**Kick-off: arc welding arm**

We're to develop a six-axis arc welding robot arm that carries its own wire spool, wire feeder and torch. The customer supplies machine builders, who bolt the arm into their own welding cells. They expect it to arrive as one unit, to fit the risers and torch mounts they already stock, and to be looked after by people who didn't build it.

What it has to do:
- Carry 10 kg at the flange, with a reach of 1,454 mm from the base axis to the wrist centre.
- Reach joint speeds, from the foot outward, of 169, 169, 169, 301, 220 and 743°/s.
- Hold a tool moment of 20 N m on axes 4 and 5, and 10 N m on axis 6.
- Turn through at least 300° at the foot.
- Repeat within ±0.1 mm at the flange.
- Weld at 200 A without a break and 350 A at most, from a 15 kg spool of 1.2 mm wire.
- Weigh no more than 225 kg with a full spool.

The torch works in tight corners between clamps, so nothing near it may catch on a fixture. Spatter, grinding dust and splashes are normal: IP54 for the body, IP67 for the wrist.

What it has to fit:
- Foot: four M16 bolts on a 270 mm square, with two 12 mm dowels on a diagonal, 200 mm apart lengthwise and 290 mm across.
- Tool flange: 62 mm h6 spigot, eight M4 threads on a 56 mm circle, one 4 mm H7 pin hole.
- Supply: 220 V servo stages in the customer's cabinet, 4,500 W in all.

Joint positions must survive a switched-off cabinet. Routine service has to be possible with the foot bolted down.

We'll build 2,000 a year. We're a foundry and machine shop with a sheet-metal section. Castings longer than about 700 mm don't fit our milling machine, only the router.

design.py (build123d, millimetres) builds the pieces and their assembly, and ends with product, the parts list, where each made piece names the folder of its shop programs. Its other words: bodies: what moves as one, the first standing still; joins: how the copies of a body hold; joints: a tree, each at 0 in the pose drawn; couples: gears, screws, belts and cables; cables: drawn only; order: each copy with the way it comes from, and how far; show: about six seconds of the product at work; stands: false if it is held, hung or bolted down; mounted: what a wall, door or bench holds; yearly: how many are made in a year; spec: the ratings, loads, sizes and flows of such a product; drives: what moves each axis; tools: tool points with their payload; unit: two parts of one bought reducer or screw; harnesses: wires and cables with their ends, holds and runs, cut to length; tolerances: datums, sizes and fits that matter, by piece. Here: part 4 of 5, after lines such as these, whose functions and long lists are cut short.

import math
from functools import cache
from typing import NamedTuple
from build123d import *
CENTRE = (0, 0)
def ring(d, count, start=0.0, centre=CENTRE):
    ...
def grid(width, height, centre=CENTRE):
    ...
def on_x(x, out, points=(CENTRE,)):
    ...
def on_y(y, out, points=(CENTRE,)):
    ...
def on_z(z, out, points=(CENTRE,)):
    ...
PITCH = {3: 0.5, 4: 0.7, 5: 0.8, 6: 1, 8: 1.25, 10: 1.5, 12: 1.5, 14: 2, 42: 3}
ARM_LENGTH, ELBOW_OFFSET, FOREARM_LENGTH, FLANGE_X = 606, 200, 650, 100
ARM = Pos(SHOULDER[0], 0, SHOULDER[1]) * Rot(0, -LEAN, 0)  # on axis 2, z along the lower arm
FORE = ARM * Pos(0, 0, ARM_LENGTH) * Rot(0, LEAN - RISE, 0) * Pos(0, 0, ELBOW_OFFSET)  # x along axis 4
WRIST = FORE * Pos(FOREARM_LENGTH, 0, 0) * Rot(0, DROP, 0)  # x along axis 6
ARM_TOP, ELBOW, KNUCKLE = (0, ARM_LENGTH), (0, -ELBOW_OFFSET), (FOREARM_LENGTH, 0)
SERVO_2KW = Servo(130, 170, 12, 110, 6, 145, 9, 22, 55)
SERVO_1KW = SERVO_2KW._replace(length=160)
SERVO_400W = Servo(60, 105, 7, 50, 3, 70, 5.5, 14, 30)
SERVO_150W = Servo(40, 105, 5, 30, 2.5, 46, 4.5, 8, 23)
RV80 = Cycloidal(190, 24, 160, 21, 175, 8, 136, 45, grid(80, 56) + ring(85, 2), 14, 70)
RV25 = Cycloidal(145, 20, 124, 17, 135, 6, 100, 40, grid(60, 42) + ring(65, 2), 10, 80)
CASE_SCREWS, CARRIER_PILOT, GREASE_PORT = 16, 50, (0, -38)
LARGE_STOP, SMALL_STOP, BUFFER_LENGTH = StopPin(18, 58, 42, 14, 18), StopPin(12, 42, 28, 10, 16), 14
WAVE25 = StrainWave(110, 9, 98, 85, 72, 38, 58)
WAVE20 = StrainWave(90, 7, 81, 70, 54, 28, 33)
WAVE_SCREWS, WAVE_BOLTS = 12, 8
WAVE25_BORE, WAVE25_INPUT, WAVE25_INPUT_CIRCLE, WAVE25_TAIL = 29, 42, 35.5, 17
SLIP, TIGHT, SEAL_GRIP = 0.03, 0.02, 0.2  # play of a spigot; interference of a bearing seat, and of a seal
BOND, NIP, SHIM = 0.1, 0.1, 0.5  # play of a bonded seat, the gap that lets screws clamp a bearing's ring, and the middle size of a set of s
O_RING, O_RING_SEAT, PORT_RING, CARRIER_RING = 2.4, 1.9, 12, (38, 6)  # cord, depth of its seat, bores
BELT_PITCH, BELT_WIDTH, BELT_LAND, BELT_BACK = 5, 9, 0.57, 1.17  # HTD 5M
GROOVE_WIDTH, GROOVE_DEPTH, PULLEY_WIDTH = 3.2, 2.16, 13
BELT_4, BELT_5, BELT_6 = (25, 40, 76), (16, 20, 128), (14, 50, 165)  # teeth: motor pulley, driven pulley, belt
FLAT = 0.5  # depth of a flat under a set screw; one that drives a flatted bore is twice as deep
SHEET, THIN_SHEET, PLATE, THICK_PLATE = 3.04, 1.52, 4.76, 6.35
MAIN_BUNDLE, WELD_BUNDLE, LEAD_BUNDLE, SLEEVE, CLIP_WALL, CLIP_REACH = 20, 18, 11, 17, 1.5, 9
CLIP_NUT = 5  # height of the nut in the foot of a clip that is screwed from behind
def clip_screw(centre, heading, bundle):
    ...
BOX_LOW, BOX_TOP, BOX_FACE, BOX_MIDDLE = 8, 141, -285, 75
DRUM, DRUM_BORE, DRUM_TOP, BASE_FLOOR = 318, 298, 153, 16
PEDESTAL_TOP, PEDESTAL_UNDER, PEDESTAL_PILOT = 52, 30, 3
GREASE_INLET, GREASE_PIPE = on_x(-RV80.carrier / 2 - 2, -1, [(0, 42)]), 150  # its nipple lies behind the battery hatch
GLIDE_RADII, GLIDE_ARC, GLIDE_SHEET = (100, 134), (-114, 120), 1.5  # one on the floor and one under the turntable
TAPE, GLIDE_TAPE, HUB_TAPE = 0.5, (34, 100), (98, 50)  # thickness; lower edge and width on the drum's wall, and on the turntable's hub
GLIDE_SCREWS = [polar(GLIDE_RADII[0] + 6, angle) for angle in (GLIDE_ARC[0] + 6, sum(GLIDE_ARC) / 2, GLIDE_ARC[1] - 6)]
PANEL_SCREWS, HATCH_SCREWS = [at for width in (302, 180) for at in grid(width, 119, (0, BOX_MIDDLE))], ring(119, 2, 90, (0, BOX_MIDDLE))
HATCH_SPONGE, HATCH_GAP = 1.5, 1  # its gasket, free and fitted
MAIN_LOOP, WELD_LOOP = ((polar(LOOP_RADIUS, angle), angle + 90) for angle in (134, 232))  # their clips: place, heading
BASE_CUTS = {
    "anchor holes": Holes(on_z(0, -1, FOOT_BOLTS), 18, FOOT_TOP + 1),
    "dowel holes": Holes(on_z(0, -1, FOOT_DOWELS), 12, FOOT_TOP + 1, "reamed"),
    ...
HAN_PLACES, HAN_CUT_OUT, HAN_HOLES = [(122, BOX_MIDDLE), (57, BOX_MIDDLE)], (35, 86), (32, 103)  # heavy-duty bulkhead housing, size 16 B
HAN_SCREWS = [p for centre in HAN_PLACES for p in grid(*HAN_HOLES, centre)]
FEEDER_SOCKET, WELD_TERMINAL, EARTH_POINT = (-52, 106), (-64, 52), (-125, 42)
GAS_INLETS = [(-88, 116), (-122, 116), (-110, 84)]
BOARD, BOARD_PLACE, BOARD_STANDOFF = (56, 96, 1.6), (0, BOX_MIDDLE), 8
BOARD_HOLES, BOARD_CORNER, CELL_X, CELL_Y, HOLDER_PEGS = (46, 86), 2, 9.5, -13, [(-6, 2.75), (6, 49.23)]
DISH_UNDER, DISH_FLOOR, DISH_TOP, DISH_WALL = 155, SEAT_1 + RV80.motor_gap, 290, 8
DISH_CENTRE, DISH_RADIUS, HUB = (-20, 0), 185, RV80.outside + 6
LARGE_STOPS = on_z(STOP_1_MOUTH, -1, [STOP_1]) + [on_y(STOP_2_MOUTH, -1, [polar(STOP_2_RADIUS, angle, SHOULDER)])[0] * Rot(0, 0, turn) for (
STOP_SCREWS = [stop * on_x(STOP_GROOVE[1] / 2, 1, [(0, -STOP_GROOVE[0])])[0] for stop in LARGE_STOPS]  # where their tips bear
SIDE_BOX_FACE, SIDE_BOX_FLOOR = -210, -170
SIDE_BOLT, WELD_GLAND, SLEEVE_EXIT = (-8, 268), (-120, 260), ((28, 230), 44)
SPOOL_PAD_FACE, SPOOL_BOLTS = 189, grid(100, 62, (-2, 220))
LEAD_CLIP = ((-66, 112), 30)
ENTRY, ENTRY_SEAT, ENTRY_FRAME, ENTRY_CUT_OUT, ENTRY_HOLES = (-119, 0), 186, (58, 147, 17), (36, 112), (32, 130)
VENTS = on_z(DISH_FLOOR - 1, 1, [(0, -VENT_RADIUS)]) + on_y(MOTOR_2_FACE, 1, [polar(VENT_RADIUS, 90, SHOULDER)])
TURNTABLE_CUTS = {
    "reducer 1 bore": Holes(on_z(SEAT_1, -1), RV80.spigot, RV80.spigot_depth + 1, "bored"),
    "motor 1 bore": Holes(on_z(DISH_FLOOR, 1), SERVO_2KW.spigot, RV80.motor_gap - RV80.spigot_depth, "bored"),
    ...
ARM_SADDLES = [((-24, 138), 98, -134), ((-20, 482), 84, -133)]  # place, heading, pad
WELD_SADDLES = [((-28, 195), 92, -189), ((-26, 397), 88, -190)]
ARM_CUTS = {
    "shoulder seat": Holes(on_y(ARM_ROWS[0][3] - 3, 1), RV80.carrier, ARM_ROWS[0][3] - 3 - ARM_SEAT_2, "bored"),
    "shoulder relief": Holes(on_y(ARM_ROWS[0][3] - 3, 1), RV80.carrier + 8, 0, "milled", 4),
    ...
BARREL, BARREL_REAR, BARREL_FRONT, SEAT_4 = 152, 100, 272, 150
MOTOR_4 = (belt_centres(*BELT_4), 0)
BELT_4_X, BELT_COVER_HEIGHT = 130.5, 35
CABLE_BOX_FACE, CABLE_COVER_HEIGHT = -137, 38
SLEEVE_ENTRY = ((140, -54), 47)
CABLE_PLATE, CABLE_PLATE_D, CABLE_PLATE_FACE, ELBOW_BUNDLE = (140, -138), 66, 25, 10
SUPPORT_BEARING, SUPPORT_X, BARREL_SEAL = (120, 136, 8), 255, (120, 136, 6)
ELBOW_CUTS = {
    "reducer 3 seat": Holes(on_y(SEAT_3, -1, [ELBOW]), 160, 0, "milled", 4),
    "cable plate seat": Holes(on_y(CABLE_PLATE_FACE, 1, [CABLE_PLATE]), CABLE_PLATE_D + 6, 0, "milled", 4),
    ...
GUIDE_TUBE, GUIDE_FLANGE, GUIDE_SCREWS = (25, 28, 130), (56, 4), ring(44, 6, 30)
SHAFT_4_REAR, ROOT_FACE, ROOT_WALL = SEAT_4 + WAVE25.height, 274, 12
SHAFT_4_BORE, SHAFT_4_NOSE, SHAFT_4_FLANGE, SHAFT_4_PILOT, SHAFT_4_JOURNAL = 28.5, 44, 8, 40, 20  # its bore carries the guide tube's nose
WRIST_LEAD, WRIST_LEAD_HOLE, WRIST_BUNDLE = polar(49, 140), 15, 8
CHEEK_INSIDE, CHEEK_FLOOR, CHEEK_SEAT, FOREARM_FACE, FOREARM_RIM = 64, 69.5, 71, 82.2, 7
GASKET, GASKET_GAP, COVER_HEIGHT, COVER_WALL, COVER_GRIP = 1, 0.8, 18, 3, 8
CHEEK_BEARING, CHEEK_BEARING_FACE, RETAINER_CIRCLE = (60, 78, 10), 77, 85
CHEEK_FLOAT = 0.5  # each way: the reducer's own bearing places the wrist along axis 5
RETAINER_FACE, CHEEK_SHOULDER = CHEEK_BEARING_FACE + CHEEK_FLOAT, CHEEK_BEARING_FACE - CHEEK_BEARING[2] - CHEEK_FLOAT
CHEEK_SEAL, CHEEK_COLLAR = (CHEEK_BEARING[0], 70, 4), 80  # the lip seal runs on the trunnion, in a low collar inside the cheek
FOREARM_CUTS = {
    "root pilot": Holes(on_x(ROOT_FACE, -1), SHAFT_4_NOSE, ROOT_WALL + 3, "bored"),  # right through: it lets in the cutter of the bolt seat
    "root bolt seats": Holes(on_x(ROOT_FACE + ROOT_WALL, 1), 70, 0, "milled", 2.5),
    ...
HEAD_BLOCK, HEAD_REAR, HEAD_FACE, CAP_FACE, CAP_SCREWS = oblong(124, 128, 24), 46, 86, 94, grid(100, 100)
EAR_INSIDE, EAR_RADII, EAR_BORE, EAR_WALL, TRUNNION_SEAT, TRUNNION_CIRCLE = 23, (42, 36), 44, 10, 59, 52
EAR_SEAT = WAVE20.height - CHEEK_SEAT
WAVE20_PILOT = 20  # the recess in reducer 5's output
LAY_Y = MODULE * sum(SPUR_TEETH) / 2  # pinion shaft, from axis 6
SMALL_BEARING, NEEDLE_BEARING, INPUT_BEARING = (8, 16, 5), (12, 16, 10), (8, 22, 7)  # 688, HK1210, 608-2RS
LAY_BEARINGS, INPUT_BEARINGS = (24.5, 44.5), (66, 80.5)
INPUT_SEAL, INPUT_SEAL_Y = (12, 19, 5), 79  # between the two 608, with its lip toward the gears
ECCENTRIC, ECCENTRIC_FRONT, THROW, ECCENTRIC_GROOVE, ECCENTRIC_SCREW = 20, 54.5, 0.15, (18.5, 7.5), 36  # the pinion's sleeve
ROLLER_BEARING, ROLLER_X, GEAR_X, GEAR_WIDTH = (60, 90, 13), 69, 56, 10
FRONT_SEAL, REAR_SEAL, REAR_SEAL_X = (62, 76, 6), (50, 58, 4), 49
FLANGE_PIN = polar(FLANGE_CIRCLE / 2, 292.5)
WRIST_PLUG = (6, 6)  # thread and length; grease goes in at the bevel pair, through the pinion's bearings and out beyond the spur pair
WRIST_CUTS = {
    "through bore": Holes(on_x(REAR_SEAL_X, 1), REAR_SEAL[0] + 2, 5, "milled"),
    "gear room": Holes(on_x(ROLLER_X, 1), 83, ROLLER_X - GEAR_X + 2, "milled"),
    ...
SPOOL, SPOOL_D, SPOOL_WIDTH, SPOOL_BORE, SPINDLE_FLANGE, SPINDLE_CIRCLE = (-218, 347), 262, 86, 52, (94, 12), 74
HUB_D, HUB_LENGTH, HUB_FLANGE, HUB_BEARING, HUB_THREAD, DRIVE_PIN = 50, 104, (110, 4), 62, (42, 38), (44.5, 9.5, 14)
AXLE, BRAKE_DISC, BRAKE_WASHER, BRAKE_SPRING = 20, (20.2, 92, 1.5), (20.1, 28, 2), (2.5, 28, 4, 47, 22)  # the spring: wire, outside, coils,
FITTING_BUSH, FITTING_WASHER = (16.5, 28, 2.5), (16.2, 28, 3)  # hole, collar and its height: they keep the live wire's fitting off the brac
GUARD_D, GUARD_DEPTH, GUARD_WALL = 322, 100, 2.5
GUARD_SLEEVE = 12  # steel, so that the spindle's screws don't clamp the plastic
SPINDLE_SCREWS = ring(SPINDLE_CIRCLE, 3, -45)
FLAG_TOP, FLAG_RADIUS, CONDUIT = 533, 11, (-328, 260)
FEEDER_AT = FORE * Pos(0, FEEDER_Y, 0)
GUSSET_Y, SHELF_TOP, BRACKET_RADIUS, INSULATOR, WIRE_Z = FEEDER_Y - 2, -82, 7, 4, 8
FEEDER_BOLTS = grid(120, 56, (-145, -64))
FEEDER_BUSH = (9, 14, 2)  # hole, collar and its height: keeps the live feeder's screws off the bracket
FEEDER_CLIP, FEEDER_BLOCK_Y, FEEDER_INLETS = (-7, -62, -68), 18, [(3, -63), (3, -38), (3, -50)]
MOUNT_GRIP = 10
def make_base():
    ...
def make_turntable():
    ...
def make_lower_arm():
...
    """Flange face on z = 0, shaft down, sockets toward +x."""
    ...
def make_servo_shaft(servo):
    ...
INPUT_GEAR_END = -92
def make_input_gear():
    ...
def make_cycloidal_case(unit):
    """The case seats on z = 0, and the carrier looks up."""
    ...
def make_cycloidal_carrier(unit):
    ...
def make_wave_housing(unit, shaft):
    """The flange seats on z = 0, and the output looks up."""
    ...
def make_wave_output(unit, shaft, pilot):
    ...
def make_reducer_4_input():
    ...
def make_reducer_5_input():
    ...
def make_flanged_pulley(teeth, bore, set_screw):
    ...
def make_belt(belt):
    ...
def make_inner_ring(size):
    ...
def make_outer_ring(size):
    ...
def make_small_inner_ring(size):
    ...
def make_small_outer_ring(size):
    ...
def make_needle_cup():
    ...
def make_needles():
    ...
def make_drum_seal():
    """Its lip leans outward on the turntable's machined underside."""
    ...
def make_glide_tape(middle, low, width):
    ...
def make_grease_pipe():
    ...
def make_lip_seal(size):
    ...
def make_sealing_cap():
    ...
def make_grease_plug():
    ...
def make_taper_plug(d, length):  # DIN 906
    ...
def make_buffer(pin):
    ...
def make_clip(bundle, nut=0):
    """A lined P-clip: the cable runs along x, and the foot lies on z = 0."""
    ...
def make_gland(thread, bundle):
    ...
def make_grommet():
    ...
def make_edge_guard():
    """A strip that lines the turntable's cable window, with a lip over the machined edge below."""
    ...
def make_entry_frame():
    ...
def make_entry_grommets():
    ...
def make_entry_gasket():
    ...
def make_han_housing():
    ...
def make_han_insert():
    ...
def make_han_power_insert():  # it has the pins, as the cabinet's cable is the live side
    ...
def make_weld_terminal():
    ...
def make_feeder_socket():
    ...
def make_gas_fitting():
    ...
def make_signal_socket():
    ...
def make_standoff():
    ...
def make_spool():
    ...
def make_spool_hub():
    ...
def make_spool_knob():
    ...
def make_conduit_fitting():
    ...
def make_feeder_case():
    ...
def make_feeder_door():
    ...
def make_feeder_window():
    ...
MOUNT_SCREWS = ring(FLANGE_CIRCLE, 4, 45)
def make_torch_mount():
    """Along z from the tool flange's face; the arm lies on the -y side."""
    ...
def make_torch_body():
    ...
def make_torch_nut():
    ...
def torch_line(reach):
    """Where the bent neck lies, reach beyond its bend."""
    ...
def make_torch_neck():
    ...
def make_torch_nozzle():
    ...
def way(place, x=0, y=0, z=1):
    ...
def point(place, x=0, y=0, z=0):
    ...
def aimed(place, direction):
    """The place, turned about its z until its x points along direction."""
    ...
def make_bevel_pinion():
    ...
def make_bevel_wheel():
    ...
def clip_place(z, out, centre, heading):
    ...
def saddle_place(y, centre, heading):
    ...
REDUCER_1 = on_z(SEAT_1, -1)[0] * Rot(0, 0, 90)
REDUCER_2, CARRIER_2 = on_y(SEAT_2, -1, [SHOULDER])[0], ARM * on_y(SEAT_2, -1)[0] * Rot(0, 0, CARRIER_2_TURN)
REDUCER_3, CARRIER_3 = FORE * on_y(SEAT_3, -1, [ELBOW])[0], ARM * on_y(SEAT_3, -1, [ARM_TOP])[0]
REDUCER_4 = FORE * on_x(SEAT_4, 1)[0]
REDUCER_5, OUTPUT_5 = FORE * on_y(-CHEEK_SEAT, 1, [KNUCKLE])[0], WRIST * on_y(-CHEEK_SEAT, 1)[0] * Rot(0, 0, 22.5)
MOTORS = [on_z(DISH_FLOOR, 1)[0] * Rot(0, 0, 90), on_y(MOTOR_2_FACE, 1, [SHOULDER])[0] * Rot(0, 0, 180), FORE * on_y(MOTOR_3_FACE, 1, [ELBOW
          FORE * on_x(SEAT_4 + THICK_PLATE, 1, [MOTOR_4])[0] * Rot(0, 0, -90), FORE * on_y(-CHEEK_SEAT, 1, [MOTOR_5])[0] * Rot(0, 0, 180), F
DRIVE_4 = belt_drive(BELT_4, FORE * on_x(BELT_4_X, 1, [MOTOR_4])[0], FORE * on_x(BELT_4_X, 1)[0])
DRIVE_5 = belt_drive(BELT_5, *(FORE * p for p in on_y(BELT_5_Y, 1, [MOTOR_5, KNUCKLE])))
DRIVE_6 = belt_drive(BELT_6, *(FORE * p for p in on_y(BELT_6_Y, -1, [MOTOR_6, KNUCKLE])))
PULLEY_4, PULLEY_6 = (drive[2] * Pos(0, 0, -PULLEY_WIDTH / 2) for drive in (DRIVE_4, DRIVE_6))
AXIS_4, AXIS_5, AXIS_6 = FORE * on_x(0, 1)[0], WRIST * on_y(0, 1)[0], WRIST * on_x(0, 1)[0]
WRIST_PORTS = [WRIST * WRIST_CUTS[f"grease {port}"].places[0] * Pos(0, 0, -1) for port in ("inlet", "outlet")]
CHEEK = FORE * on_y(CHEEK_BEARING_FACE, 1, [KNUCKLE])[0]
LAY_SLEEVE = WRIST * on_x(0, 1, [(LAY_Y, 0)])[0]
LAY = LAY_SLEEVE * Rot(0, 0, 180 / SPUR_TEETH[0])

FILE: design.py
BEVEL_PINION = aimed(AXIS_5 * Pos(0, 0, LAY_Y), way(PULLEY_6, 1, 0, 0))
SHAFT_4 = AXIS_4 * Pos(0, 0, SHAFT_4_REAR)
BELT_COVER = FORE * on_x(BARREL_REAR - GASKET_GAP, -1)[0]
CABLE_COVER_AT = FORE * on_y(CABLE_BOX_FACE - GASKET_GAP, -1)[0]
UNDER_LID = Pos(0, 0, -(GASKET + GASKET_GAP) / 2)  # a gasket's place, from the joint face of its cover
PANEL_BACK = BOX_FACE - GASKET_GAP
PANEL_FACE = PANEL_BACK - PLATE
HATCH_BACK = PANEL_FACE - HATCH_GAP
BOARD_AT = on_x(HATCH_BACK + BOARD_STANDOFF, 1, [BOARD_PLACE])[0]
GUARD = on_y(SPOOL_PAD_FACE + THICK_PLATE, 1, [SPOOL])[0]
SPINDLE = GUARD * Pos(0, 0, GUARD_WALL)
FLAG_UNDER = on_z(FLAG_TOP - THICK_PLATE, -1, [CONDUIT])[0]
SMALL_STOPS = [FORE * place for place in ELBOW_CUTS["stop sockets"].places]
SIDE_GLAND, ELBOW_GLAND = on_y(SIDE_BOX_FACE - SHEET, -1, [WELD_GLAND])[0], FORE * on_y(CABLE_PLATE_FACE + GASKET_GAP + SHEET, 1, [CABLE_PLATE])[0]
FEEDER_FEET = [FEEDER_AT * place for place in on_z(SHELF_TOP - PLATE, -1, FEEDER_BOLTS)]
SHAFT_CLIP_AT = SHAFT_4 * SHAFT_CLIP_SEAT
GROMMET = FORE * on_x(ROOT_FACE - SHAFT_4_JOURNAL, 1, [WRIST_LEAD])[0]
MAIN_CLIPS = [clip_place(BASE_FLOOR, 1, *MAIN_LOOP), clip_place(DISH_UNDER, -1, *MAIN_LOOP)]
LEAD_CLIP_AT, ENTRY_AT = clip_place(DISH_FLOOR - 1, 1, *LEAD_CLIP), Pos(*ENTRY, ENTRY_SEAT)
WELD_CLIPS = [clip_place(BASE_FLOOR, 1, *WELD_LOOP), clip_place(DISH_UNDER, -1, *WELD_LOOP), FEEDER_AT * on_x(FEEDER_CLIP[0], 1, [FEEDER_CLIP[1:]])[0]]
SLEEVE_SADDLES = [saddle_place(SIDE_BOX_FLOOR, *SLEEVE_EXIT), *(ARM * saddle_place(y, at, heading) for at, heading, y in ARM_SADDLES), FORE * saddle_place(CABLE_BOX_FACE, *SLEEVE_ENTRY)]
CABLE_SADDLES = [ARM * saddle_place(y, at, heading) for at, heading, y in WELD_SADDLES]


def heads(frame, places, grip=0.0):
    return [frame * place * Pos(0, 0, grip) for place in getattr(places, "places", places)]


def on_flat(pulley, shaft, length, z=0):
    return heads(pulley, on_x(shaft / 2 - FLAT, 1, [(0, z)]), length)


GROUND, CAP, BUTTON, SET = Pos(), "Cap screw", "Button screw", "Set screw"
# Cap screws are of class 12.9. All screws get medium thread locker, but for the earth screw and those beside the polycarbonate guard.
SCREWS = {  # kind, thread, length, places
    "carrier 1": (CAP, 14, 40, heads(GROUND, BASE_CUTS["carrier bolts"])),
    "carrier 2": (CAP, 14, 40, heads(ARM, ARM_CUTS["shoulder bolts"])),
    "carrier 3": (CAP, 10, 30, heads(ARM, ARM_CUTS["elbow bolts"])),
    "case 1": (CAP, 8, 40, heads(GROUND, TURNTABLE_CUTS["reducer 1 screws"], RV80.flange)),
    "case 2": (CAP, 8, 40, heads(GROUND, TURNTABLE_CUTS["reducer 2 screws"], RV80.flange)),
    "case 3": (CAP, 6, 30, heads(FORE, ELBOW_CUTS["reducer 3 screws"], RV25.flange)),
    "case 4": (CAP, 4, 16, heads(FORE, ELBOW_CUTS["reducer 4 screws"], WAVE25.flange)),
    "case 5": (CAP, 4, 14, heads(FORE, FOREARM_CUTS["reducer 5 screws"], WAVE20.flange)),
    "motor 1": (CAP, 8, 25, heads(GROUND, TURNTABLE_CUTS["motor 1 screws"], SERVO_2KW.flange)),
    "motor 2": (CAP, 8, 25, heads(GROUND, TURNTABLE_CUTS["motor 2 screws"], SERVO_2KW.flange)),
    "motor 3": (CAP, 8, 25, heads(FORE, ELBOW_CUTS["motor 3 screws"], SERVO_1KW.flange)),
    "motor 4": (CAP, 5, 12, heads(MOTORS[3], on_z(SERVO_400W.flange, 1, ring(SERVO_400W.circle, 4, 45)))),
    **{f"motor {n}": (CAP, 4, 10, heads(MOTORS[n - 1], on_z(SERVO_150W.flange, 1, ring(SERVO_150W.circle, 4, 45)))) for n in (5, 6)},
    **{f"input gear {n}": (CAP, 6, 50, heads(MOTORS[n - 1], on_z(INPUT_GEAR_END, -1))) for n in (1, 2, 3)},
    "motor 4 plate": (CAP, 4, 14, heads(FORE, ELBOW_CUTS["motor 4 plate screws"], THICK_PLATE)),
    "motor 5 plate": (BUTTON, 4, 10, heads(FORE, FOREARM_CUTS["motor 5 plate screws"], PLATE)),
    "motor 6 plate": (BUTTON, 4, 10, heads(FORE, FOREARM_CUTS["motor 6 plate screws"], PLATE)),
    "forearm shaft": (CAP, 5, 16, heads(SHAFT_4, on_z(SHAFT_4_FLANGE, 1, ring(WAVE25.output_circle, WAVE_BOLTS)))),
    "forearm": (CAP, 6, 30, heads(FORE, on_x(ROOT_FACE + ROOT_WALL, 1, ring(WAVE25.output_circle, WAVE_BOLTS, 22.5)))),
    "wrist": (CAP, 5, 20, heads(WRIST, on_y(EAR_SEAT + EAR_WALL, 1, ring(WAVE20.output_circle, WAVE_BOLTS, 22.5)))),
    "pulley 4": (CAP, 3, 14, heads(PULLEY_4, PULLEY_4_CUTS["screw holes"])),
    "pulley 6": (BUTTON, 4, 8, heads(PULLEY_6, on_z(0, -1), WASHER_M4[2])),
    "motor 4 pulley": (SET, 4, 4, on_flat(DRIVE_4[1], SERVO_400W.shaft, 4)),
    "motor 5 pulley": (SET, 4, 4, on_flat(DRIVE_5[1], SERVO_150W.shaft, 4)),
    "reducer 5 pulley": (SET, 4, 4, on_flat(DRIVE_5[2], SERVO_150W.shaft, 4)),
    "motor 6 pulley": (SET, 4, 4, on_flat(DRIVE_6[1], SERVO_150W.shaft, 4)),
    "bevel wheel": (SET, 4, 4, on_flat(LAY, SMALL_BEARING[0] - 2 * FLAT, 4, BEVEL_SCREW)),
    "eccentric sleeve": (SET, 6, 12, heads(WRIST, on_z(ECCENTRIC_GROOVE[0] / 2, 1, [(ECCENTRIC_SCREW, LAY_Y)]), 12)),
    "large stops": (SET, 6, 8, heads(GROUND, STOP_SCREWS, 8)),
    "small stops": (CAP, 6, 30, heads(FORE, ELBOW_CUTS["stop screws"])),
    "trunnion": (CAP, 3, 25, heads(WRIST, WRIST_CUTS["trunnion screws"], TRUNNION_GRIP)),
    "retainer": (BUTTON, 3, 8, heads(FORE, FOREARM_CUTS["retainer screws"], THIN_SHEET)),
    "tool flange": (CAP, 3, 20, heads(AXIS_6, OUTPUT_GEAR_CUTS["flange screws"], RING_GAP + FLANGE_GRIP)),
    "wrist cap": (CAP, 4, 12, heads(WRIST, WRIST_CUTS["cap screws"], CAP_GRIP)),

    "torch mount": (CAP, 4, 16, heads(AXIS_6, on_z(FLANGE_X, 1, MOUNT_SCREWS), MOUNT_GRIP)),
    "right cover": (CAP, 4, 16, heads(FORE, FOREARM_CUTS["right cover screws"], GASKET_GAP + COVER_GRIP)),
    "left cover": (CAP, 4, 16, heads(FORE, FOREARM_CUTS["left cover screws"], GASKET_GAP + COVER_GRIP)),
    "belt cover": (CAP, 4, 16, heads(FORE, ELBOW_CUTS["belt cover screws"], GASKET_GAP + COVER_GRIP)),
    "cable cover": (CAP, 4, 16, heads(FORE, ELBOW_CUTS["cable cover screws"], GASKET_GAP + COVER_GRIP)),
    "guide tube": (BUTTON, 4, 10, heads(BELT_COVER, BELT_COVER_CUTS["guide tube screws"], GUIDE_FLANGE[1])),
    "cable plate": (BUTTON, 4, 10, heads(FORE, ELBOW_CUTS["cable plate screws"], GASKET_GAP + SHEET)),
    "side plate": (BUTTON, 4, 10, heads(GROUND, TURNTABLE_CUTS["side plate screws"], SHEET)),
    "side plate bolt": (CAP, 8, 16, heads(GROUND, TURNTABLE_CUTS["side plate bolt"], SHEET)),
    "turntable cover": (BUTTON, 4, 8, heads(GROUND, TURNTABLE_CUTS["cover screws"], THIN_SHEET)),
    "connector plate": (CAP, 5, 12, heads(GROUND, on_x(PANEL_FACE, -1, PANEL_SCREWS))),
    "battery hatch": (CAP, 5, 16, heads(GROUND, on_x(HATCH_BACK, -1, HATCH_SCREWS), SHEET)),
    "heavy-duty sockets": (CAP, 4, 10, heads(GROUND, on_x(PANEL_FACE, -1, HAN_SCREWS), 5)),
    "welding terminal": (CAP, 4, 10, heads(GROUND, on_x(PANEL_FACE, -1, ring(44, 2, 90, WELD_TERMINAL)), 5)),
    "feeder socket": (CAP, 3, 6, heads(GROUND, on_x(PANEL_FACE, -1, grid(31, 31, FEEDER_SOCKET)), 3)),
    "board": (CAP, 3, 6, heads(BOARD_AT, on_z(BOARD[2], 1, grid(*BOARD_HOLES)))),
    "earth": (CAP, 5, 6, heads(GROUND, on_x(PANEL_BACK, 1, [EARTH_POINT]), LOCK_WASHER)),
    "base clips": (CAP, 5, 10, heads(GROUND, BASE_CUTS["clip screws"], 2)),
    "glide sheet": (BUTTON, 4, 8, heads(GROUND, BASE_CUTS["glide sheet screws"], GLIDE_SHEET)),
    "loop clips": (CAP, 5, 16, heads(GROUND, TURNTABLE_CUTS["loop clip screws"])),
    "upper glide sheet": (BUTTON, 4, 8, heads(GROUND, on_z(DISH_UNDER, -1, GLIDE_SCREWS), GLIDE_SHEET)),
    "lead clip": (CAP, 5, 10, heads(GROUND, TURNTABLE_CUTS["lead clip screw"], 2)),
    "cable entry": (CAP, 4, 25, heads(GROUND, TURNTABLE_CUTS["cable entry screws"], GASKET_GAP + ENTRY_FRAME[2])),
    "wrist lead clip": (CAP, 5, 10, heads(SHAFT_CLIP_AT, on_z(2, 1, [clip_screw(CENTRE, 0, WRIST_BUNDLE)]))),
    "feeder clip": (CAP, 5, 10, heads(WELD_CLIPS[2], on_z(2, 1, [clip_screw(CENTRE, 0, WELD_BUNDLE)]))),
    "turntable saddle": (CAP, 5, 10, heads(GROUND, TURNTABLE_CUTS["saddle screws"], THIN_SHEET)),
    "arm saddles": (CAP, 5, 10, [p for end in ("shoulder", "elbow") for hold in ("saddle", "clamp") for p in heads(ARM, ARM_CUTS[f"{end} {hold} screws"], THIN_SHEET)]),
    "elbow saddle": (CAP, 5, 10, heads(FORE, ELBOW_CUTS["saddle screws"], THIN_SHEET)),
    "spool bracket": (CAP, 10, 25, heads(GROUND, TURNTABLE_CUTS["spool bracket bolts"], THICK_PLATE + BRACKET_WASHER[2])),
    "spindle": (CAP, 8, 20, heads(SPINDLE, SPINDLE_CUTS["bracket screws"], GUARD_WALL + THICK_PLATE)),
    "feeder bracket": (CAP, 8, 16, heads(FORE, ELBOW_CUTS["bracket bolts"], PLATE)),
    "feeder": (CAP, 6, 20, heads(GROUND, FEEDER_FEET, FEEDER_BUSH[2] + WASHER_M6[2])),
}


def screws(kind, d, length):
    return [place * make_screw(kind, d, length) for *size, places in SCREWS.values() if size == [kind, d, length] for place in places]


def screw_names(*groups):
    """The copies of these groups of screws."""
    counts, names = {}, []
    for group, (kind, d, length, places) in SCREWS.items():
        piece = f"{kind} M{d}x{length}"
        names += [f"{piece}-{counts.get(piece, 0) + k + 1}" for k in range(len(places)) if group in groups]
        counts[piece] = counts.get(piece, 0) + len(places)
    return names


if __name__ == "__main__":
    rv80_case, rv80_carrier, input_gear = make_cycloidal_case(RV80), make_cycloidal_carrier(RV80), make_input_gear()
    large_case, large_shaft, small_case, small_shaft = make_servo_case(SERVO_2KW), make_servo_shaft(SERVO_2KW), make_servo_case(SERVO_150W), make_servo_shaft(SERVO_150W)
    input_bearings = [AXIS_5 * Pos(0, 0, z) for z in INPUT_BEARINGS]
    plugs = heads(GROUND, BASE_CUTS["grease port"]) + heads(ARM, ARM_CUTS["shoulder grease port"]) + heads(ARM, ARM_CUTS["elbow grease port"])
    vents = VENTS + heads(FORE, ELBOW_CUTS["vent port"])
    port_rings = heads(GROUND, BASE_CUTS["O-ring seat"]) + heads(ARM, ARM_CUTS["shoulder O-ring seat"]) + heads(ARM, ARM_CUTS["elbow O-ring seat"])
    gasket_y = FOREARM_FACE + GASKET_GAP / 2
    assembly = Compound(children=[
        GROUND * make_base(),  # Base-1
        GROUND * make_turntable(),  # Turntable-1
        ARM * make_lower_arm(),  # Lower arm-1
        FORE * make_elbow_housing(),  # Elbow housing-1
        FORE * make_forearm(),  # Forearm-1
        WRIST * make_wrist_housing(),  # Wrist housing-1
        *[place * rv80_case for place in (REDUCER_1, REDUCER_2)],  # Large reducer case
        *[place * rv80_carrier for place in (REDUCER_1, CARRIER_2)],  # Large reducer carrier
        *[place * input_gear for place in MOTORS[:2]],  # Large reducer input gear
        REDUCER_3 * make_cycloidal_case(RV25),  # Elbow reducer case-1
        CARRIER_3 * make_cycloidal_carrier(RV25),  # Elbow reducer carrier-1
        MOTORS[2] * input_gear,  # Elbow reducer input gear-1
        *[place * large_case for place in MOTORS[:2]],  # Large motor
        *[place * large_shaft for place in MOTORS[:2]],  # Large motor rotor
        MOTORS[2] * make_servo_case(SERVO_1KW),  # Elbow motor-1
        MOTORS[2] * make_servo_shaft(SERVO_1KW),  # Elbow motor rotor-1
        *[place * Pos(0, 0, -RV80.spigot_depth / 2) * make_o_ring(RV80.spigot - 4) for place in (REDUCER_1, REDUCER_2)],  # Large reducer O-ring
        REDUCER_3 * Pos(0, 0, -RV25.spigot_depth / 2) * make_o_ring(RV25.spigot - 4),  # Elbow reducer O-ring-1
        *[place * Pos(0, 0, -SERVO_2KW.spigot_height / 2) * make_o_ring(SERVO_2KW.spigot - 4) for place in MOTORS[:3]],  # Motor O-ring
        Pos(0, 0, PEDESTAL_TOP + PEDESTAL_PILOT + 1) * make_o_ring(CARRIER_PILOT - 5),  # Pedestal O-ring-1
        *[place * Pos(0, 0, unit.height - 2.5) * make_o_ring(*CARRIER_RING) for place, unit in ((CARRIER_2, RV80), (CARRIER_3, RV25))],  # Carrier O-ring
        *[place * Pos(0, 0, -O_RING_SEAT / 2) * make_o_ring(PORT_RING) for place in port_rings],  # Port O-ring
        *[place * make_grease_plug() for place in plugs],  # Grease plug
        *[place * make_taper_plug(12, 10) for place in vents],  # Vent plug
        *[place * make_large_stop_pin() for place in LARGE_STOPS],  # Large stop pin
        *[place * Pos(0, 0, LARGE_STOP.free - BUFFER_LENGTH) * make_buffer(LARGE_STOP) for place in LARGE_STOPS],  # Large stop buffer
        *[place * make_small_stop_pin() for place in SMALL_STOPS],  # Small stop pin
        *[place * Pos(0, 0, SMALL_STOP.free - BUFFER_LENGTH) * make_buffer(SMALL_STOP) for place in SMALL_STOPS],  # Small stop buffer
        Pos(0, 0, DRUM_TOP) * make_drum_seal(),  # Drum seal-1
        *[Pos(0, 0, z) * make_glide_sheet() for z in (BASE_FLOOR, DISH_UNDER - GLIDE_SHEET)],  # Glide sheet
        GROUND * make_glide_tape(DRUM_BORE - TAPE, *GLIDE_TAPE),  # Glide tape-1
        GROUND * make_glide_tape(HUB + TAPE, *HUB_TAPE),  # Hub tape-1
        GREASE_INLET[0] * make_grease_pipe(),  # Grease pipe-1
        REDUCER_4 * make_wave_housing(WAVE25, 35),  # Axis 4 reducer housing-1
        REDUCER_4 * make_wave_output(WAVE25, 35, SHAFT_4_PILOT),  # Axis 4 reducer output-1
        aimed(REDUCER_4, way(PULLEY_4, 1, 0, 0)) * make_reducer_4_input(),  # Axis 4 reducer input-1
        MOTORS[3] * make_servo_case(SERVO_400W),  # Axis 4 motor-1
        aimed(MOTORS[3], way(DRIVE_4[1], 1, 0, 0)) * make_servo_shaft(SERVO_400W),  # Axis 4 motor rotor-1
        FORE * on_x(SEAT_4, 1, [MOTOR_4])[0] * make_motor_4_plate(),  # Axis 4 motor plate-1
        DRIVE_4[0] * make_belt(BELT_4),  # Axis 4 belt-1
        DRIVE_4[1] * make_flanged_pulley(BELT_4[0], SERVO_400W.shaft, 4),  # Axis 4 motor pulley-1
        PULLEY_4 * make_axis_4_pulley(),  # Axis 4 pulley-1
        SHAFT_4 * make_forearm_shaft(),  # Forearm shaft-1
        AXIS_4 * Pos(0, 0, SUPPORT_X) * make_outer_ring(SUPPORT_BEARING),  # Support bearing outer ring-1
        AXIS_4 * Pos(0, 0, SUPPORT_X) * make_inner_ring(SUPPORT_BEARING),  # Support bearing inner ring-1
        FORE * on_x(BARREL_FRONT - 1, -1)[0] * make_lip_seal(BARREL_SEAL),  # Barrel seal-1
        BELT_COVER * make_belt_cover(),  # Belt cover-1
        BELT_COVER * UNDER_LID * make_belt_cover_gasket(),  # Belt cover gasket-1
        BELT_COVER * Pos(0, 0, BELT_COVER_HEIGHT) * make_guide_tube(),  # Guide tube-1
        CABLE_COVER_AT * make_cable_cover(),  # Cable cover-1
        CABLE_COVER_AT * UNDER_LID * make_cable_cover_gasket(),  # Cable cover gasket-1
        *[CABLE_COVER_AT * SLEEVE_MOUTH * on_x(u, 1)[0] * make_sleeve_seal() for u in SEAL_PLACES],  # Sleeve seal
        AXIS_4 * make_barrel_liner(),  # Barrel liner-1
        ELBOW_GLAND * Pos(0, 0, -SHEET) * UNDER_LID * make_cable_plate_gasket(),  # Cable plate gasket-1
        ELBOW_GLAND * Pos(0, 0, -SHEET) * make_cable_plate(),  # Cable plate-1
        REDUCER_5 * make_wave_housing(WAVE20, 14),  # Axis 5 reducer housing-1
        OUTPUT_5 * make_wave_output(WAVE20, 14, WAVE20_PILOT),  # Axis 5 reducer output-1
        aimed(REDUCER_5, way(DRIVE_5[2], 1, 0, 0)) * make_reducer_5_input(),  # Axis 5 reducer input-1
        *[place * small_case for place in MOTORS[4:]],  # Wrist motor
        *[aimed(place, way(drive[1], 1, 0, 0)) * small_shaft for place, drive in zip(MOTORS[4:], (DRIVE_5, DRIVE_6))],  # Wrist motor rotor
        *[place * Pos(0, 0, -PLATE) * make_wrist_motor_plate() for place in MOTORS[4:]],  # Wrist motor plate
        DRIVE_5[0] * make_belt(BELT_5),  # Axis 5 belt-1
        DRIVE_5[1] * make_flanged_pulley(BELT_5[0], SERVO_150W.shaft, 4),  # Axis 5 motor pulley-1
        DRIVE_5[2] * make_flanged_pulley(BELT_5[1], SERVO_150W.shaft, 4),  # Axis 5 pulley-1
        DRIVE_6[0] * make_belt(BELT_6),  # Axis 6 belt-1
        DRIVE_6[1] * make_flanged_pulley(BELT_6[0], SERVO_150W.shaft, 4),  # Axis 6 motor pulley-1
        PULLEY_6 * make_axis_6_pulley(),  # Axis 6 pulley-1
        PULLEY_6 * Pos(0, 0, -WASHER_M4[2]) * make_sleeve(*WASHER_M4),  # Pulley washer-1
        FORE * on_y(-FOREARM_FACE - GASKET_GAP, -1)[0] * make_right_forearm_cover(),  # Right forearm cover-1
        FORE * on_y(FOREARM_FACE + GASKET_GAP, 1)[0] * make_left_forearm_cover(),  # Left forearm cover-1
        *[FORE * on_y(y + GASKET / 2, -1)[0] * make_forearm_gasket() for y in (-gasket_y, gasket_y)],  # Forearm gasket
        CHEEK * Pos(0, 0, -CHEEK_BEARING[2]) * make_outer_ring(CHEEK_BEARING),  # Cheek bearing outer ring-1
        CHEEK * Pos(0, 0, -CHEEK_BEARING[2]) * make_inner_ring(CHEEK_BEARING),  # Cheek bearing inner ring-1
        CHEEK * Pos(0, 0, CHEEK_FLOAT) * make_bearing_retainer(),  # Bearing retainer-1
        AXIS_5 * make_trunnion(),  # Trunnion-1
        AXIS_5 * Pos(0, 0, EAR_INSIDE + 2) * make_sealing_cap(),  # Sealing cap-1
        BEVEL_PINION * make_bevel_pinion(),  # Bevel pinion-1
        LAY * make_bevel_wheel(),  # Bevel wheel-1
        LAY * make_pinion_shaft(),  # Pinion shaft-1
        LAY_SLEEVE * make_eccentric_sleeve(),  # Eccentric sleeve-1
        LAY_SLEEVE * Pos(0, THROW, LAY_BEARINGS[0] - SHIM) * make_sleeve(14.1, ECCENTRIC - 0.1, SHIM),  # Sleeve shim-1
        LAY * Pos(0, 0, LAY_BEARINGS[0]) * make_small_outer_ring(SMALL_BEARING),  # Shaft bearing outer ring-1
        LAY * Pos(0, 0, LAY_BEARINGS[0]) * make_small_inner_ring(SMALL_BEARING),  # Shaft bearing inner ring-1
        LAY * Pos(0, 0, LAY_BEARINGS[1]) * make_needle_cup(),  # Needle bearing cup-1
        LAY * Pos(0, 0, LAY_BEARINGS[1]) * make_needles(),  # Needle bearing needles-1
        *[place * make_small_outer_ring(INPUT_BEARING) for place in input_bearings],  # Input bearing outer ring
        *[place * make_small_inner_ring(INPUT_BEARING) for place in input_bearings],  # Input bearing inner ring
        input_bearings[0] * Pos(0, 0, -SHIM) * make_sleeve(8.06, 12, SHIM),  # Pinion shim-1
        input_bearings[0] * Pos(0, 0, INPUT_BEARING[2]) * make_sleeve(INPUT_BEARING[0] + SLIP, INPUT_SEAL[0], INPUT_BEARINGS[1] - INPUT_BEARINGS[0] - INPUT_BEARING[2]),  # Bearing spacer-1
        WRIST * on_y(INPUT_SEAL_Y, -1)[0] * make_lip_seal(INPUT_SEAL),  # Input shaft seal-1
        FORE * on_y(CHEEK_SHOULDER, -1, [KNUCKLE])[0] * make_lip_seal(CHEEK_SEAL),  # Cheek seal-1
        *[place * make_taper_plug(*WRIST_PLUG) for place in WRIST_PORTS],  # Wrist grease plug
        AXIS_5 * Pos(0, 0, EAR_SEAT) * make_centring_plug(),  # Centring plug-1
        AXIS_6 * make_output_gear(),  # Output gear-1
        AXIS_6 * Pos(0, 0, ROLLER_X) * make_outer_ring(ROLLER_BEARING),  # Crossed roller outer ring-1
        AXIS_6 * Pos(0, 0, ROLLER_X) * make_inner_ring(ROLLER_BEARING),  # Crossed roller inner ring-1
        AXIS_6 * Pos(0, 0, ROLLER_FRONT) * make_sleeve(*ROLLER_SHIM),  # Roller bearing shim-1
        AXIS_6 * Pos(0, 0, REAR_SEAL_X) * make_lip_seal(REAR_SEAL),  # Rear wrist seal-1
        WRIST * on_x(CAP_FACE - 1.5, -1)[0] * make_lip_seal(FRONT_SEAL),  # Front wrist seal-1
        AXIS_6 * make_tool_flange(),  # Tool flange-1
        AXIS_6 * make_wrist_cap(),  # Wrist cap-1
        AXIS_6 * Pos(0, 0, HEAD_FACE + O_RING_SEAT / 2) * make_o_ring(CAP_GROOVE[0] - 2),  # Wrist cap O-ring-1
        AXIS_6 * Pos(*FLANGE_PIN, FLANGE_X - 5) * make_dowel(),  # Flange pin-1
        AXIS_6 * Pos(0, 0, FLANGE_X) * make_torch_mount(),  # Torch mount-1
        AXIS_6 * make_torch_body(),  # Torch body-1
        AXIS_6 * make_torch_nut(),  # Torch union-1
        AXIS_6 * make_torch_neck(),  # Torch neck-1

        AXIS_6 * torch_line(0) * make_torch_nozzle(),  # Torch nozzle-1
        on_x(PANEL_FACE, 1)[0] * make_connector_plate(),  # Connector plate-1
        on_x(BOX_FACE, 1)[0] * UNDER_LID * make_connector_plate_gasket(),  # Connector plate gasket-1
        on_x(HATCH_BACK - SHEET, 1)[0] * make_battery_hatch(),  # Battery hatch-1
        on_x(PANEL_FACE, 1)[0] * Pos(0, 0, -(HATCH_SPONGE + HATCH_GAP) / 2) * make_battery_hatch_gasket(),  # Battery hatch gasket-1
        on_x(PANEL_FACE, -1, HAN_PLACES)[0] * make_han_housing(),  # Heavy-duty power socket housing-1
        on_x(PANEL_FACE, -1, HAN_PLACES)[0] * make_han_power_insert(),  # Heavy-duty power socket insert-1
        on_x(PANEL_FACE, -1, HAN_PLACES)[1] * make_han_housing(),  # Heavy-duty socket housing-1
        on_x(PANEL_FACE, -1, HAN_PLACES)[1] * make_han_insert(),  # Heavy-duty socket insert-1
        on_x(PANEL_FACE, -1, [WELD_TERMINAL])[0] * make_weld_terminal(),  # Welding terminal-1
        on_x(PANEL_FACE, -1, [FEEDER_SOCKET])[0] * make_feeder_socket(),  # Feeder socket-1
        *[place * make_gas_fitting() for place in on_x(PANEL_FACE, -1, GAS_INLETS) + heads(FORE, ELBOW_CUTS["outlets"])[:2]],  # Gas fitting
        *[place * make_nut(12, 18, 6) for place in on_x(PANEL_BACK, 1, GAS_INLETS) + [FLAG_UNDER * Pos(0, 0, FITTING_WASHER[2])]],  # Fitting nut
        heads(FORE, ELBOW_CUTS["outlets"])[2] * make_signal_socket(),  # Signal socket-1
        *[place * make_standoff() for place in on_x(HATCH_BACK, 1, grid(*BOARD_HOLES, BOARD_PLACE))],  # Board standoff
        on_x(PANEL_BACK, 1, [EARTH_POINT])[0] * make_lock_washer(),  # Earth lock washer-1
        BOARD_AT * make_battery_board(),  # Battery board-1
        on_y(SIDE_BOX_FACE, -1)[0] * make_side_plate(),  # Side plate-1
        Pos(0, 0, DISH_TOP) * make_turntable_cover(),  # Turntable cover-1
        SIDE_GLAND * make_gland(25, WELD_BUNDLE),  # Welding cable gland-1
        SIDE_GLAND * Pos(0, 0, -SHEET - 4) * make_nut(25, 29, 4),  # Welding gland nut-1
        ELBOW_GLAND * make_gland(20, ELBOW_BUNDLE),  # Motor cable gland-1
        ELBOW_GLAND * Pos(0, 0, -SHEET - 4) * make_nut(20, 24, 4),  # Motor gland nut-1
        GROMMET * make_grommet(),  # Lead grommet-1
        GROUND * make_edge_guard(),  # Window grommet-1
        ENTRY_AT * Pos(0, 0, GASKET_GAP) * make_entry_frame(),  # Cable entry frame-1
        ENTRY_AT * make_entry_grommets(),  # Cable entry grommets-1
        ENTRY_AT * Pos(0, 0, GASKET_GAP) * UNDER_LID * make_entry_gasket(),  # Cable entry gasket-1
        MAIN_CLIPS[0] * make_clip(MAIN_BUNDLE),  # Harness clip-1
        MAIN_CLIPS[1] * make_clip(MAIN_BUNDLE, CLIP_NUT),  # Harness loop clip-1
        *[place * make_clip(WELD_BUNDLE) for place in WELD_CLIPS[::2]],  # Welding cable clip
        WELD_CLIPS[1] * make_clip(WELD_BUNDLE, CLIP_NUT),  # Welding loop clip-1
        LEAD_CLIP_AT * make_clip(LEAD_BUNDLE),  # Lead clip-1
        SHAFT_CLIP_AT * make_clip(WRIST_BUNDLE),  # Wrist lead clip-1
        *[place * make_sleeve_saddle() for place in SLEEVE_SADDLES],  # Harness clamp
        *[place * make_weld_cable_saddle() for place in CABLE_SADDLES],  # Welding cable clamp
        on_y(SPOOL_PAD_FACE + THICK_PLATE, -1)[0] * make_spool_bracket(),  # Spool bracket-1
        *[place * make_sleeve(*BRACKET_WASHER) for place in heads(GROUND, TURNTABLE_CUTS["spool bracket bolts"], THICK_PLATE)],  # Bracket washer
        GUARD * make_spool_guard(),  # Spool guard-1
        *[GUARD * Pos(*at) * make_sleeve(8.4, GUARD_SLEEVE, GUARD_WALL) for at in SPINDLE_SCREWS],  # Guard sleeve
        SPINDLE * make_spool_spindle(),  # Spool spindle-1
        SPINDLE * Pos(0, 0, SPINDLE_FLANGE[1]) * make_sleeve(*BRAKE_DISC),  # Friction disc-1
        SPINDLE * Pos(0, 0, HUB_Z) * make_spool_hub(),  # Spool hub-1
        SPINDLE * Pos(0, 0, HUB_Z + HUB_BEARING) * make_sleeve(*BRAKE_WASHER),  # Thrust washer-1
        SPINDLE * Pos(0, 0, SPRING_Z) * make_brake_spring(),  # Brake spring-1
        SPINDLE * Pos(0, 0, BRAKE_NUT_Z) * make_sleeve(*WASHER_M10),  # Brake nut washer-1
        SPINDLE * Pos(0, 0, BRAKE_NUT_Z + WASHER_M10[2]) * make_brake_nut(),  # Brake nut-1
        SPINDLE * Pos(0, 0, SPOOL_Z) * make_spool(),  # Wire spool-1
        SPINDLE * Pos(0, 0, SPOOL_Z + SPOOL_WIDTH) * make_spool_knob(),  # Spool knob-1
        Pos(*CONDUIT, FLAG_TOP) * make_insulating_bush(FITTING_BUSH, 12.2, 8.5),  # Fitting bush-1
        FLAG_UNDER * make_sleeve(*FITTING_WASHER),  # Fitting washer-1
        Pos(*CONDUIT, FLAG_TOP + FITTING_BUSH[2]) * make_conduit_fitting(),  # Conduit fitting-1
        FORE * on_y(GUSSET_Y, -1)[0] * make_feeder_bracket(),  # Feeder bracket-1
        FEEDER_AT * Pos(0, 0, SHELF_TOP) * make_feeder_insulator(),  # Feeder insulator-1
        *[place * make_insulating_bush(FEEDER_BUSH, 6.3, 4.5) for place in FEEDER_FEET],  # Insulating bush
        *[place * Pos(0, 0, FEEDER_BUSH[2]) * make_sleeve(*WASHER_M6) for place in FEEDER_FEET],  # Feeder washer
        FEEDER_AT * make_feeder_case(),  # Feeder case-1
        FEEDER_AT * make_feeder_door(),  # Feeder door-1
        FEEDER_AT * make_feeder_window(),  # Feeder window-1
        *screws(BUTTON, 3, 8),  # Button screw M3x8
        *screws(BUTTON, 4, 8),  # Button screw M4x8
        *screws(BUTTON, 4, 10),  # Button screw M4x10
        *screws(CAP, 3, 6),  # Cap screw M3x6
        *screws(CAP, 3, 14),  # Cap screw M3x14
        *screws(CAP, 3, 20),  # Cap screw M3x20
        *screws(CAP, 3, 25),  # Cap screw M3x25
        *screws(CAP, 4, 10),  # Cap screw M4x10
        *screws(CAP, 4, 12),  # Cap screw M4x12
        *screws(CAP, 4, 14),  # Cap screw M4x14
        *screws(CAP, 4, 16),  # Cap screw M4x16
        *screws(CAP, 4, 25),  # Cap screw M4x25
        *screws(CAP, 5, 6),  # Cap screw M5x6
        *screws(CAP, 5, 10),  # Cap screw M5x10
        *screws(CAP, 5, 12),  # Cap screw M5x12
        *screws(CAP, 5, 16),  # Cap screw M5x16
        *screws(CAP, 5, 20),  # Cap screw M5x20
        *screws(CAP, 6, 20),  # Cap screw M6x20
        *screws(CAP, 6, 30),  # Cap screw M6x30
        *screws(CAP, 6, 50),  # Cap screw M6x50
        *screws(CAP, 8, 16),  # Cap screw M8x16
        *screws(CAP, 8, 20),  # Cap screw M8x20
        *screws(CAP, 8, 25),  # Cap screw M8x25
        *screws(CAP, 8, 40),  # Cap screw M8x40
        *screws(CAP, 10, 25),  # Cap screw M10x25
        *screws(CAP, 10, 30),  # Cap screw M10x30
        *screws(CAP, 14, 40),  # Cap screw M14x40
        *screws(SET, 4, 4),  # Set screw M4x4
        *screws(SET, 6, 8),  # Set screw M6x8
        *screws(SET, 6, 12),  # Set screw M6x12
    ])


# ================================================================ the product
BLUE, BLACK, STEEL, RUBBER, YELLOW_ZINC = "#1c4be0 paint", "#2b2b2d paint", "bright steel", "black rubber", "#9a8b3c zinc steel"


def made(name, material, finish, **more):
    return {name: {"folder": name.lower().replace(" ", "_"), "material": material, "finish": finish, **more}}


def bought(name, material, finish, grams, *threads):
    return {"bought": name, "material": material, "finish": finish, "grams": grams, "threads": [t for group in threads for t in group]}


def thread(places, d, depth, male=False):
    return [{"male": male, "d": d, "pitch": PITCH.get(d, 1.5), "from": p.position, "to": point(p, z=-depth)} for p in places]


def stud(d, length):
    return thread([GROUND], d, length, True)


def copies(piece, *numbers):
    return [f"{piece}-{n}" for n in numbers]


def ones(*pieces):
    return [f"{piece}-1" for piece in pieces]


def put(names, direction=None, travel=60):
    names = [names] if isinstance(names, str) else names
    return {"put": names, **({"from": direction, "travel": travel} if direction is not None else {})}


def fasten(*groups):
    _, _, length, places = SCREWS[groups[0]]
    return put(screw_names(*groups), way(places[0]), length + 2)


def aside(name, steps, direction, travel):
    return [{"group": name, "steps": steps}, put(f"@{name}", direction, travel)]


def hinge(name, on, moves, place, limits=None, axis=None):
    return {"name": name, "type": "hinge", "on": on, "moves": moves, "at": place.position, "axis": way(place) if axis is None else axis, **({"range": limits} if limits else {})}


LARGE_REDUCER = "cycloidal reducer size 80, 121 to 1, 784 N m, with angular contact main bearings, lip seal and input gear"
ELBOW_REDUCER = "cycloidal reducer size 25, 121 to 1, 245 N m, with angular contact main bearings, lip seal and input gear"
HOLLOW_REDUCER = "strain wave reducer, hollow unit 25, 50 to 1, 39 N m, bore 29, rear flange, crossed roller output bearing"
FLAT_REDUCER = "strain wave reducer, sealed flat unit 20, 80 to 1, 34 N m, input shaft 8, crossed roller output bearing"
SERVO = "AC servo motor {}, 220 V, {} N m at 3000 rpm, with 24 V brake {} N m and 17-bit multi-turn absolute encoder"
MOTOR_NAMES = [SERVO.format(*size) for size in (("2000 W", 6.4, 12), ("1000 W", 3.2, 8), ("400 W", 1.27, 1.5), ("150 W", 0.48, 0.48))]
FEEDER_UNIT, TORCH_UNIT = "robot wire feeder, four rolls, 24 V 80 W, with gas valve", "robot MIG torch 350 A, air cooled, 22 degree neck, with mount, shock sensor and swivel cable coupling"
HAN_POWER_UNIT = "heavy-duty connector 16 B, bulkhead housing with two levers, modular: 3 inserts 3 x 40 A + 4 x 10 A 830 V, 1 insert 12 x 10 A 250 V, frame with 2 leading PE"  # X1
HAN_UNIT = "heavy-duty connector 16 B, bulkhead housing with two levers, 40-pin insert 10 A 250 V"  # X2, which carries 24 V at most
ENTRY_UNIT = "split cable entry frame for a 36 x 112 cut-out, IP54, with flat gasket and slit grommets"
SUPPORT_UNIT, CHEEK_UNIT = "thin section bearing 120 x 136 x 8, radial, clearance C3", "thin section bearing 60 x 78 x 10, radial, sealed both sides, 11.4 kN"
ROLLER_UNIT = "crossed roller bearing 60 x 90 x 13, split outer ring, 24.3 kN"
NEEDLE_UNIT = "drawn cup needle bearing HK1210, 12 x 16 x 10"
SEALED_UNIT = "deep groove ball bearing 608-2RS, 8 x 22 x 7, sealed both sides"


def bought_pulley(teeth, bore, grams):
    r = pulley_radius(teeth) - GROOVE_DEPTH
    return bought(f"timing pulley HTD 5M, {teeth} teeth, 9 mm belt, bore {bore} with keyway, without hub", "aluminium 6061-T6", "aluminium", grams, thread(on_x(r, 1), 4, r - bore / 2))


def bought_belt(belt):
    return bought(f"timing belt HTD 5M, 5 mm pitch, 9 wide, endless, {belt[2] * BELT_PITCH} long, {belt[2]} teeth", "rubber", RUBBER, round(belt[2] * 0.18))


PIECES = {
    **made("Base", "cast iron", BLUE), **made("Turntable", "cast iron", BLUE), **made("Lower arm", "ductile iron", BLUE),
    **made("Elbow housing", "aluminium A356", BLUE), **made("Forearm", "aluminium A356", BLUE), **made("Wrist housing", "aluminium A356", BLUE),
    **made("Right forearm cover", "aluminium A380", BLUE), **made("Left forearm cover", "aluminium A380", BLUE),
    **made("Belt cover", "aluminium A380", BLUE), **made("Cable cover", "aluminium A380", BLUE), **made("Wrist cap", "aluminium 6061-T6", BLUE),
    **made("Forearm gasket", "rubber NBR", RUBBER), **made("Belt cover gasket", "rubber NBR", RUBBER), **made("Spool guard", "PC", "clear"),
    **made("Connector plate", "mild steel S235", YELLOW_ZINC), **made("Battery hatch", "mild steel S235", YELLOW_ZINC),
    **made("Side plate", "mild steel S235", BLACK), **made("Turntable cover", "mild steel S235", BLACK),
    **made("Cable plate", "mild steel S235", BLACK), **made("Spool bracket", "structural steel S355", BLACK), **made("Feeder bracket", "structural steel S355", BLACK),
    **made("Axis 4 motor plate", "mild steel S235", "zinc steel"), **made("Wrist motor plate", "mild steel S235", "zinc steel"), **made("Bearing retainer", "mild steel S235", "zinc steel"),
    **made("Harness clamp", "steel DC01", "zinc steel"), **made("Welding cable clamp", "steel DC01", "zinc steel"), **made("Feeder insulator", "acetal (POM)", "black plastic"),
    **made("Forearm shaft", "aluminium 7075-T6", "hard anodised aluminium"), **made("Guide tube", "acetal (POM)", "black plastic"), **made("Spool spindle", "aluminium 6061-T6", "hard anodised aluminium"),
    **made("Axis 4 pulley", "aluminium 6061-T6", "anodised aluminium"), **made("Axis 6 pulley", "aluminium 7075-T6", "anodised aluminium"),
    **made("Trunnion", "steel C45", STEEL), **made("Eccentric sleeve", "steel C45", STEEL), **made("Tool flange", "alloy steel 42CrMo4", "blackened steel"),
    **made("Pinion shaft", "case-hardening steel 16MnCr5", STEEL), **made("Output gear", "case-hardening steel 16MnCr5", STEEL), **made("Battery board", "FR4", "green"),
    **made("Centring plug", "aluminium 6061-T6", "aluminium"), **made("Brake spring", "spring steel", "zinc steel"), **made("Glide sheet", "acetal (POM)", "black plastic"),
    **made("Large stop pin", "alloy steel 42CrMo4", "blackened steel"), **made("Small stop pin", "alloy steel 42CrMo4", "blackened steel"),
    **made("Cable cover gasket", "rubber NBR", RUBBER), **made("Cable plate gasket", "rubber NBR", RUBBER), **made("Sleeve seal", "foam", RUBBER),
    **made("Connector plate gasket", "rubber NBR", RUBBER), **made("Battery hatch gasket", "foam", RUBBER), **made("Barrel liner", "PET", "white plastic", flexible=True),
    "Large reducer case": bought(LARGE_REDUCER, "alloy steel", "blackened steel", 4200),
    "Large reducer carrier": bought(LARGE_REDUCER, "alloy steel", STEEL, 4800, thread(on_z(RV80.height, 1, RV80.bolts), RV80.bolt, 1.8 * RV80.bolt)),
    "Large reducer input gear": bought(LARGE_REDUCER, "alloy steel", STEEL, 310),
    "Elbow reducer case": bought(ELBOW_REDUCER, "alloy steel", BLUE, 2100),
    "Elbow reducer carrier": bought(ELBOW_REDUCER, "alloy steel", STEEL, 2300, thread(on_z(RV25.height, 1, RV25.bolts), RV25.bolt, 1.8 * RV25.bolt)),
    "Elbow reducer input gear": bought(ELBOW_REDUCER, "alloy steel", STEEL, 310),
    "Large motor": bought(MOTOR_NAMES[0], "steel", BLACK, 6900),
    "Large motor rotor": bought(MOTOR_NAMES[0], "steel", STEEL, 2100, thread(on_z(-SERVO_2KW.shaft_length, -1), 6, 16)),
    "Elbow motor": bought(MOTOR_NAMES[1], "steel", BLACK, 5400),
    "Elbow motor rotor": bought(MOTOR_NAMES[1], "steel", STEEL, 1600, thread(on_z(-SERVO_1KW.shaft_length, -1), 6, 16)),
    "Axis 4 motor": bought(MOTOR_NAMES[2], "steel", BLACK, 1250), "Axis 4 motor rotor": bought(MOTOR_NAMES[2], "steel", STEEL, 350),
    "Wrist motor": bought(MOTOR_NAMES[3], "steel", BLACK, 650), "Wrist motor rotor": bought(MOTOR_NAMES[3], "steel", STEEL, 140),
    "Axis 4 reducer housing": bought(HOLLOW_REDUCER, "alloy steel", "grey steel", 1428),
    "Axis 4 reducer output": bought(HOLLOW_REDUCER, "bearing steel", STEEL, 420, thread(on_z(WAVE25.height, 1, ring(WAVE25.output_circle, WAVE_BOLTS)), 5, 11)),
    "Axis 4 reducer input": bought(HOLLOW_REDUCER, "alloy steel", STEEL, 200, thread(on_z(-WAVE25_TAIL, -1, ring(WAVE25_INPUT_CIRCLE, 6)), 3, 6.5)),
    "Axis 5 reducer housing": bought(FLAT_REDUCER, "alloy steel", "grey steel", 620),
    "Axis 5 reducer output": bought(FLAT_REDUCER, "bearing steel", STEEL, 240, thread(on_z(WAVE20.height, 1, ring(WAVE20.output_circle, WAVE_BOLTS)), 5, 11)),
    "Axis 5 reducer input": bought(FLAT_REDUCER, "alloy steel", STEEL, 50),
    "Axis 4 motor pulley": bought_pulley(BELT_4[0], 14, 36), "Axis 5 motor pulley": bought_pulley(BELT_5[0], 8, 14),
    "Axis 5 pulley": bought_pulley(BELT_5[1], 8, 24), "Axis 6 motor pulley": bought_pulley(BELT_6[0], 8, 11),
    "Axis 4 belt": bought_belt(BELT_4), "Axis 5 belt": bought_belt(BELT_5), "Axis 6 belt": bought_belt(BELT_6),
    # a gear maker cuts and laps the bevel pair to these sizes; it is no catalogue part
    "Bevel pinion": bought("bevel pinion shaft, module 1, 16 teeth, hardened and lapped", "case-hardening steel 16MnCr5", STEEL, 18,
                           thread(on_z(INPUT_BEARINGS[1] + INPUT_BEARING[2] + PULLEY_6_WEB - LAY_Y, 1), 4, 9.5)),
    "Bevel wheel": bought("bevel gear, module 1, 32 teeth, bore 8 with flat, hardened and lapped", "case-hardening steel 16MnCr5", STEEL, 26, thread(on_x(7.5, 1, [(0, BEVEL_SCREW)]), 4, 4.5)),
    "Support bearing outer ring": bought(SUPPORT_UNIT, "bearing steel", STEEL, 85), "Support bearing inner ring": bought(SUPPORT_UNIT, "bearing steel", STEEL, 85),
    "Cheek bearing outer ring": bought(CHEEK_UNIT, "bearing steel", STEEL, 55), "Cheek bearing inner ring": bought(CHEEK_UNIT, "bearing steel", STEEL, 50),
    "Crossed roller outer ring": bought(ROLLER_UNIT, "bearing steel", STEEL, 173), "Crossed roller inner ring": bought(ROLLER_UNIT, "bearing steel", STEEL, 127),
    "Shaft bearing outer ring": {"bought": "BEARING 688"}, "Shaft bearing inner ring": {"bought": "BEARING 688"},
    "Input bearing outer ring": bought(SEALED_UNIT, "bearing steel", STEEL, 8), "Input bearing inner ring": bought(SEALED_UNIT, "bearing steel", STEEL, 4),
    "Needle bearing cup": bought(NEEDLE_UNIT, "case-hardened sheet steel", STEEL, 2.5), "Needle bearing needles": bought(NEEDLE_UNIT, "bearing steel 100Cr6", STEEL, 2.1),
    # the two shims are picked to set the bevel pair's mounting distances
    "Sleeve shim": bought("shim ring 14 x 20 x 0.5, steel, DIN 988", "steel", STEEL, 0.6), "Pinion shim": bought("shim ring 8 x 12 x 0.5, steel", "steel", STEEL, 0.25),
    "Roller bearing shim": bought("bearing shim ring 80 x 90 x 0.5, steel", "steel", STEEL, 5), "Input shaft seal": bought("rotary shaft seal 12 x 19 x 5, FKM", "rubber", RUBBER, 2),
    "Wrist grease plug": bought("taper screw plug M6, steel, hexagon socket 3", "mild steel S235", "blackened steel", 1, stud(*WRIST_PLUG)),
    "Barrel seal": bought("rotary shaft seal 120 x 136 x 6, NBR", "rubber", RUBBER, 30), "Front wrist seal": bought("rotary shaft seal 62 x 76 x 6, FKM", "rubber", RUBBER, 15),
    "Rear wrist seal": bought("rotary shaft seal 50 x 58 x 4, FKM", "rubber", RUBBER, 5), "Sealing cap": bought("sealing end cap 44 x 5, NBR on steel", "rubber", RUBBER, 9),
    "Cheek seal": bought("rotary shaft seal 60 x 70 x 4, FKM", "rubber", RUBBER, 8),
    "Large reducer O-ring": {"bought": "ORING 156x2.4"}, "Elbow reducer O-ring": {"bought": "ORING 120x2.4"}, "Motor O-ring": {"bought": "ORING 106x2.4"},
    "Pedestal O-ring": {"bought": "ORING 45x2.4"}, "Carrier O-ring": {"bought": "ORING 38x6"}, "Port O-ring": {"bought": "ORING 12x2.4"}, "Wrist cap O-ring": {"bought": "ORING 116x2.4"},
    "Vent plug": bought("taper screw plug DIN906 M12x1.5, steel, hexagon socket 6", "mild steel S235", "blackened steel", 6.9, stud(12, 10)),
    "Grease plug": bought("screw plug M10 with collar and bonded seal", "steel", "zinc steel", 7, stud(10, 8)),
    **{f"{size} stop buffer": bought(f"polyurethane tube {pin.buffer} x {pin.neck}, 95 Shore A, cut {BUFFER_LENGTH} long", "TPU", RUBBER, grams)
       for size, pin, grams in (("Large", LARGE_STOP, 1.7), ("Small", SMALL_STOP, 2))},
    "Drum seal": bought("axial lip seal 298 x 306 x 6, NBR", "rubber", RUBBER, 20),
    "Glide tape": bought("self-adhesive polyurethane anti-chafe tape 100 x 0.5, cut to length", "TPU", "black plastic", 36),
    "Hub tape": bought("self-adhesive polyurethane anti-chafe tape 50 x 0.5, cut to length", "TPU", "black plastic", 12),
    "Grease pipe": bought("cone grease nipple DIN 71412 on an extension 150 long, M10", "steel", "zinc steel", 92, stud(10, 10)),
    "Bearing spacer": bought("spacer sleeve 8 x 12 x 7.5, hardened and plunge ground as a seal track", "bearing steel", STEEL, 3.7), "Guard sleeve": bought("spacer sleeve 8.4 x 12 x 2.5", "steel", "zinc steel", 1.1),
    "Insulating bush": bought("insulating collar bush for M6, collar 14", "PA6-GF30", "black plastic", 0.5), "Feeder washer": {"bought": "ISO7089 M6"},
    "Bracket washer": {"bought": "ISO7089 M10"}, "Pulley washer": bought("large washer ISO 7093 M4, 300 HV", "steel", "zinc steel", 0.8), "Flange pin": {"bought": "ISO2338 4x10"}, "Fitting nut": {"bought": "ISO4035 M12x1.5"},
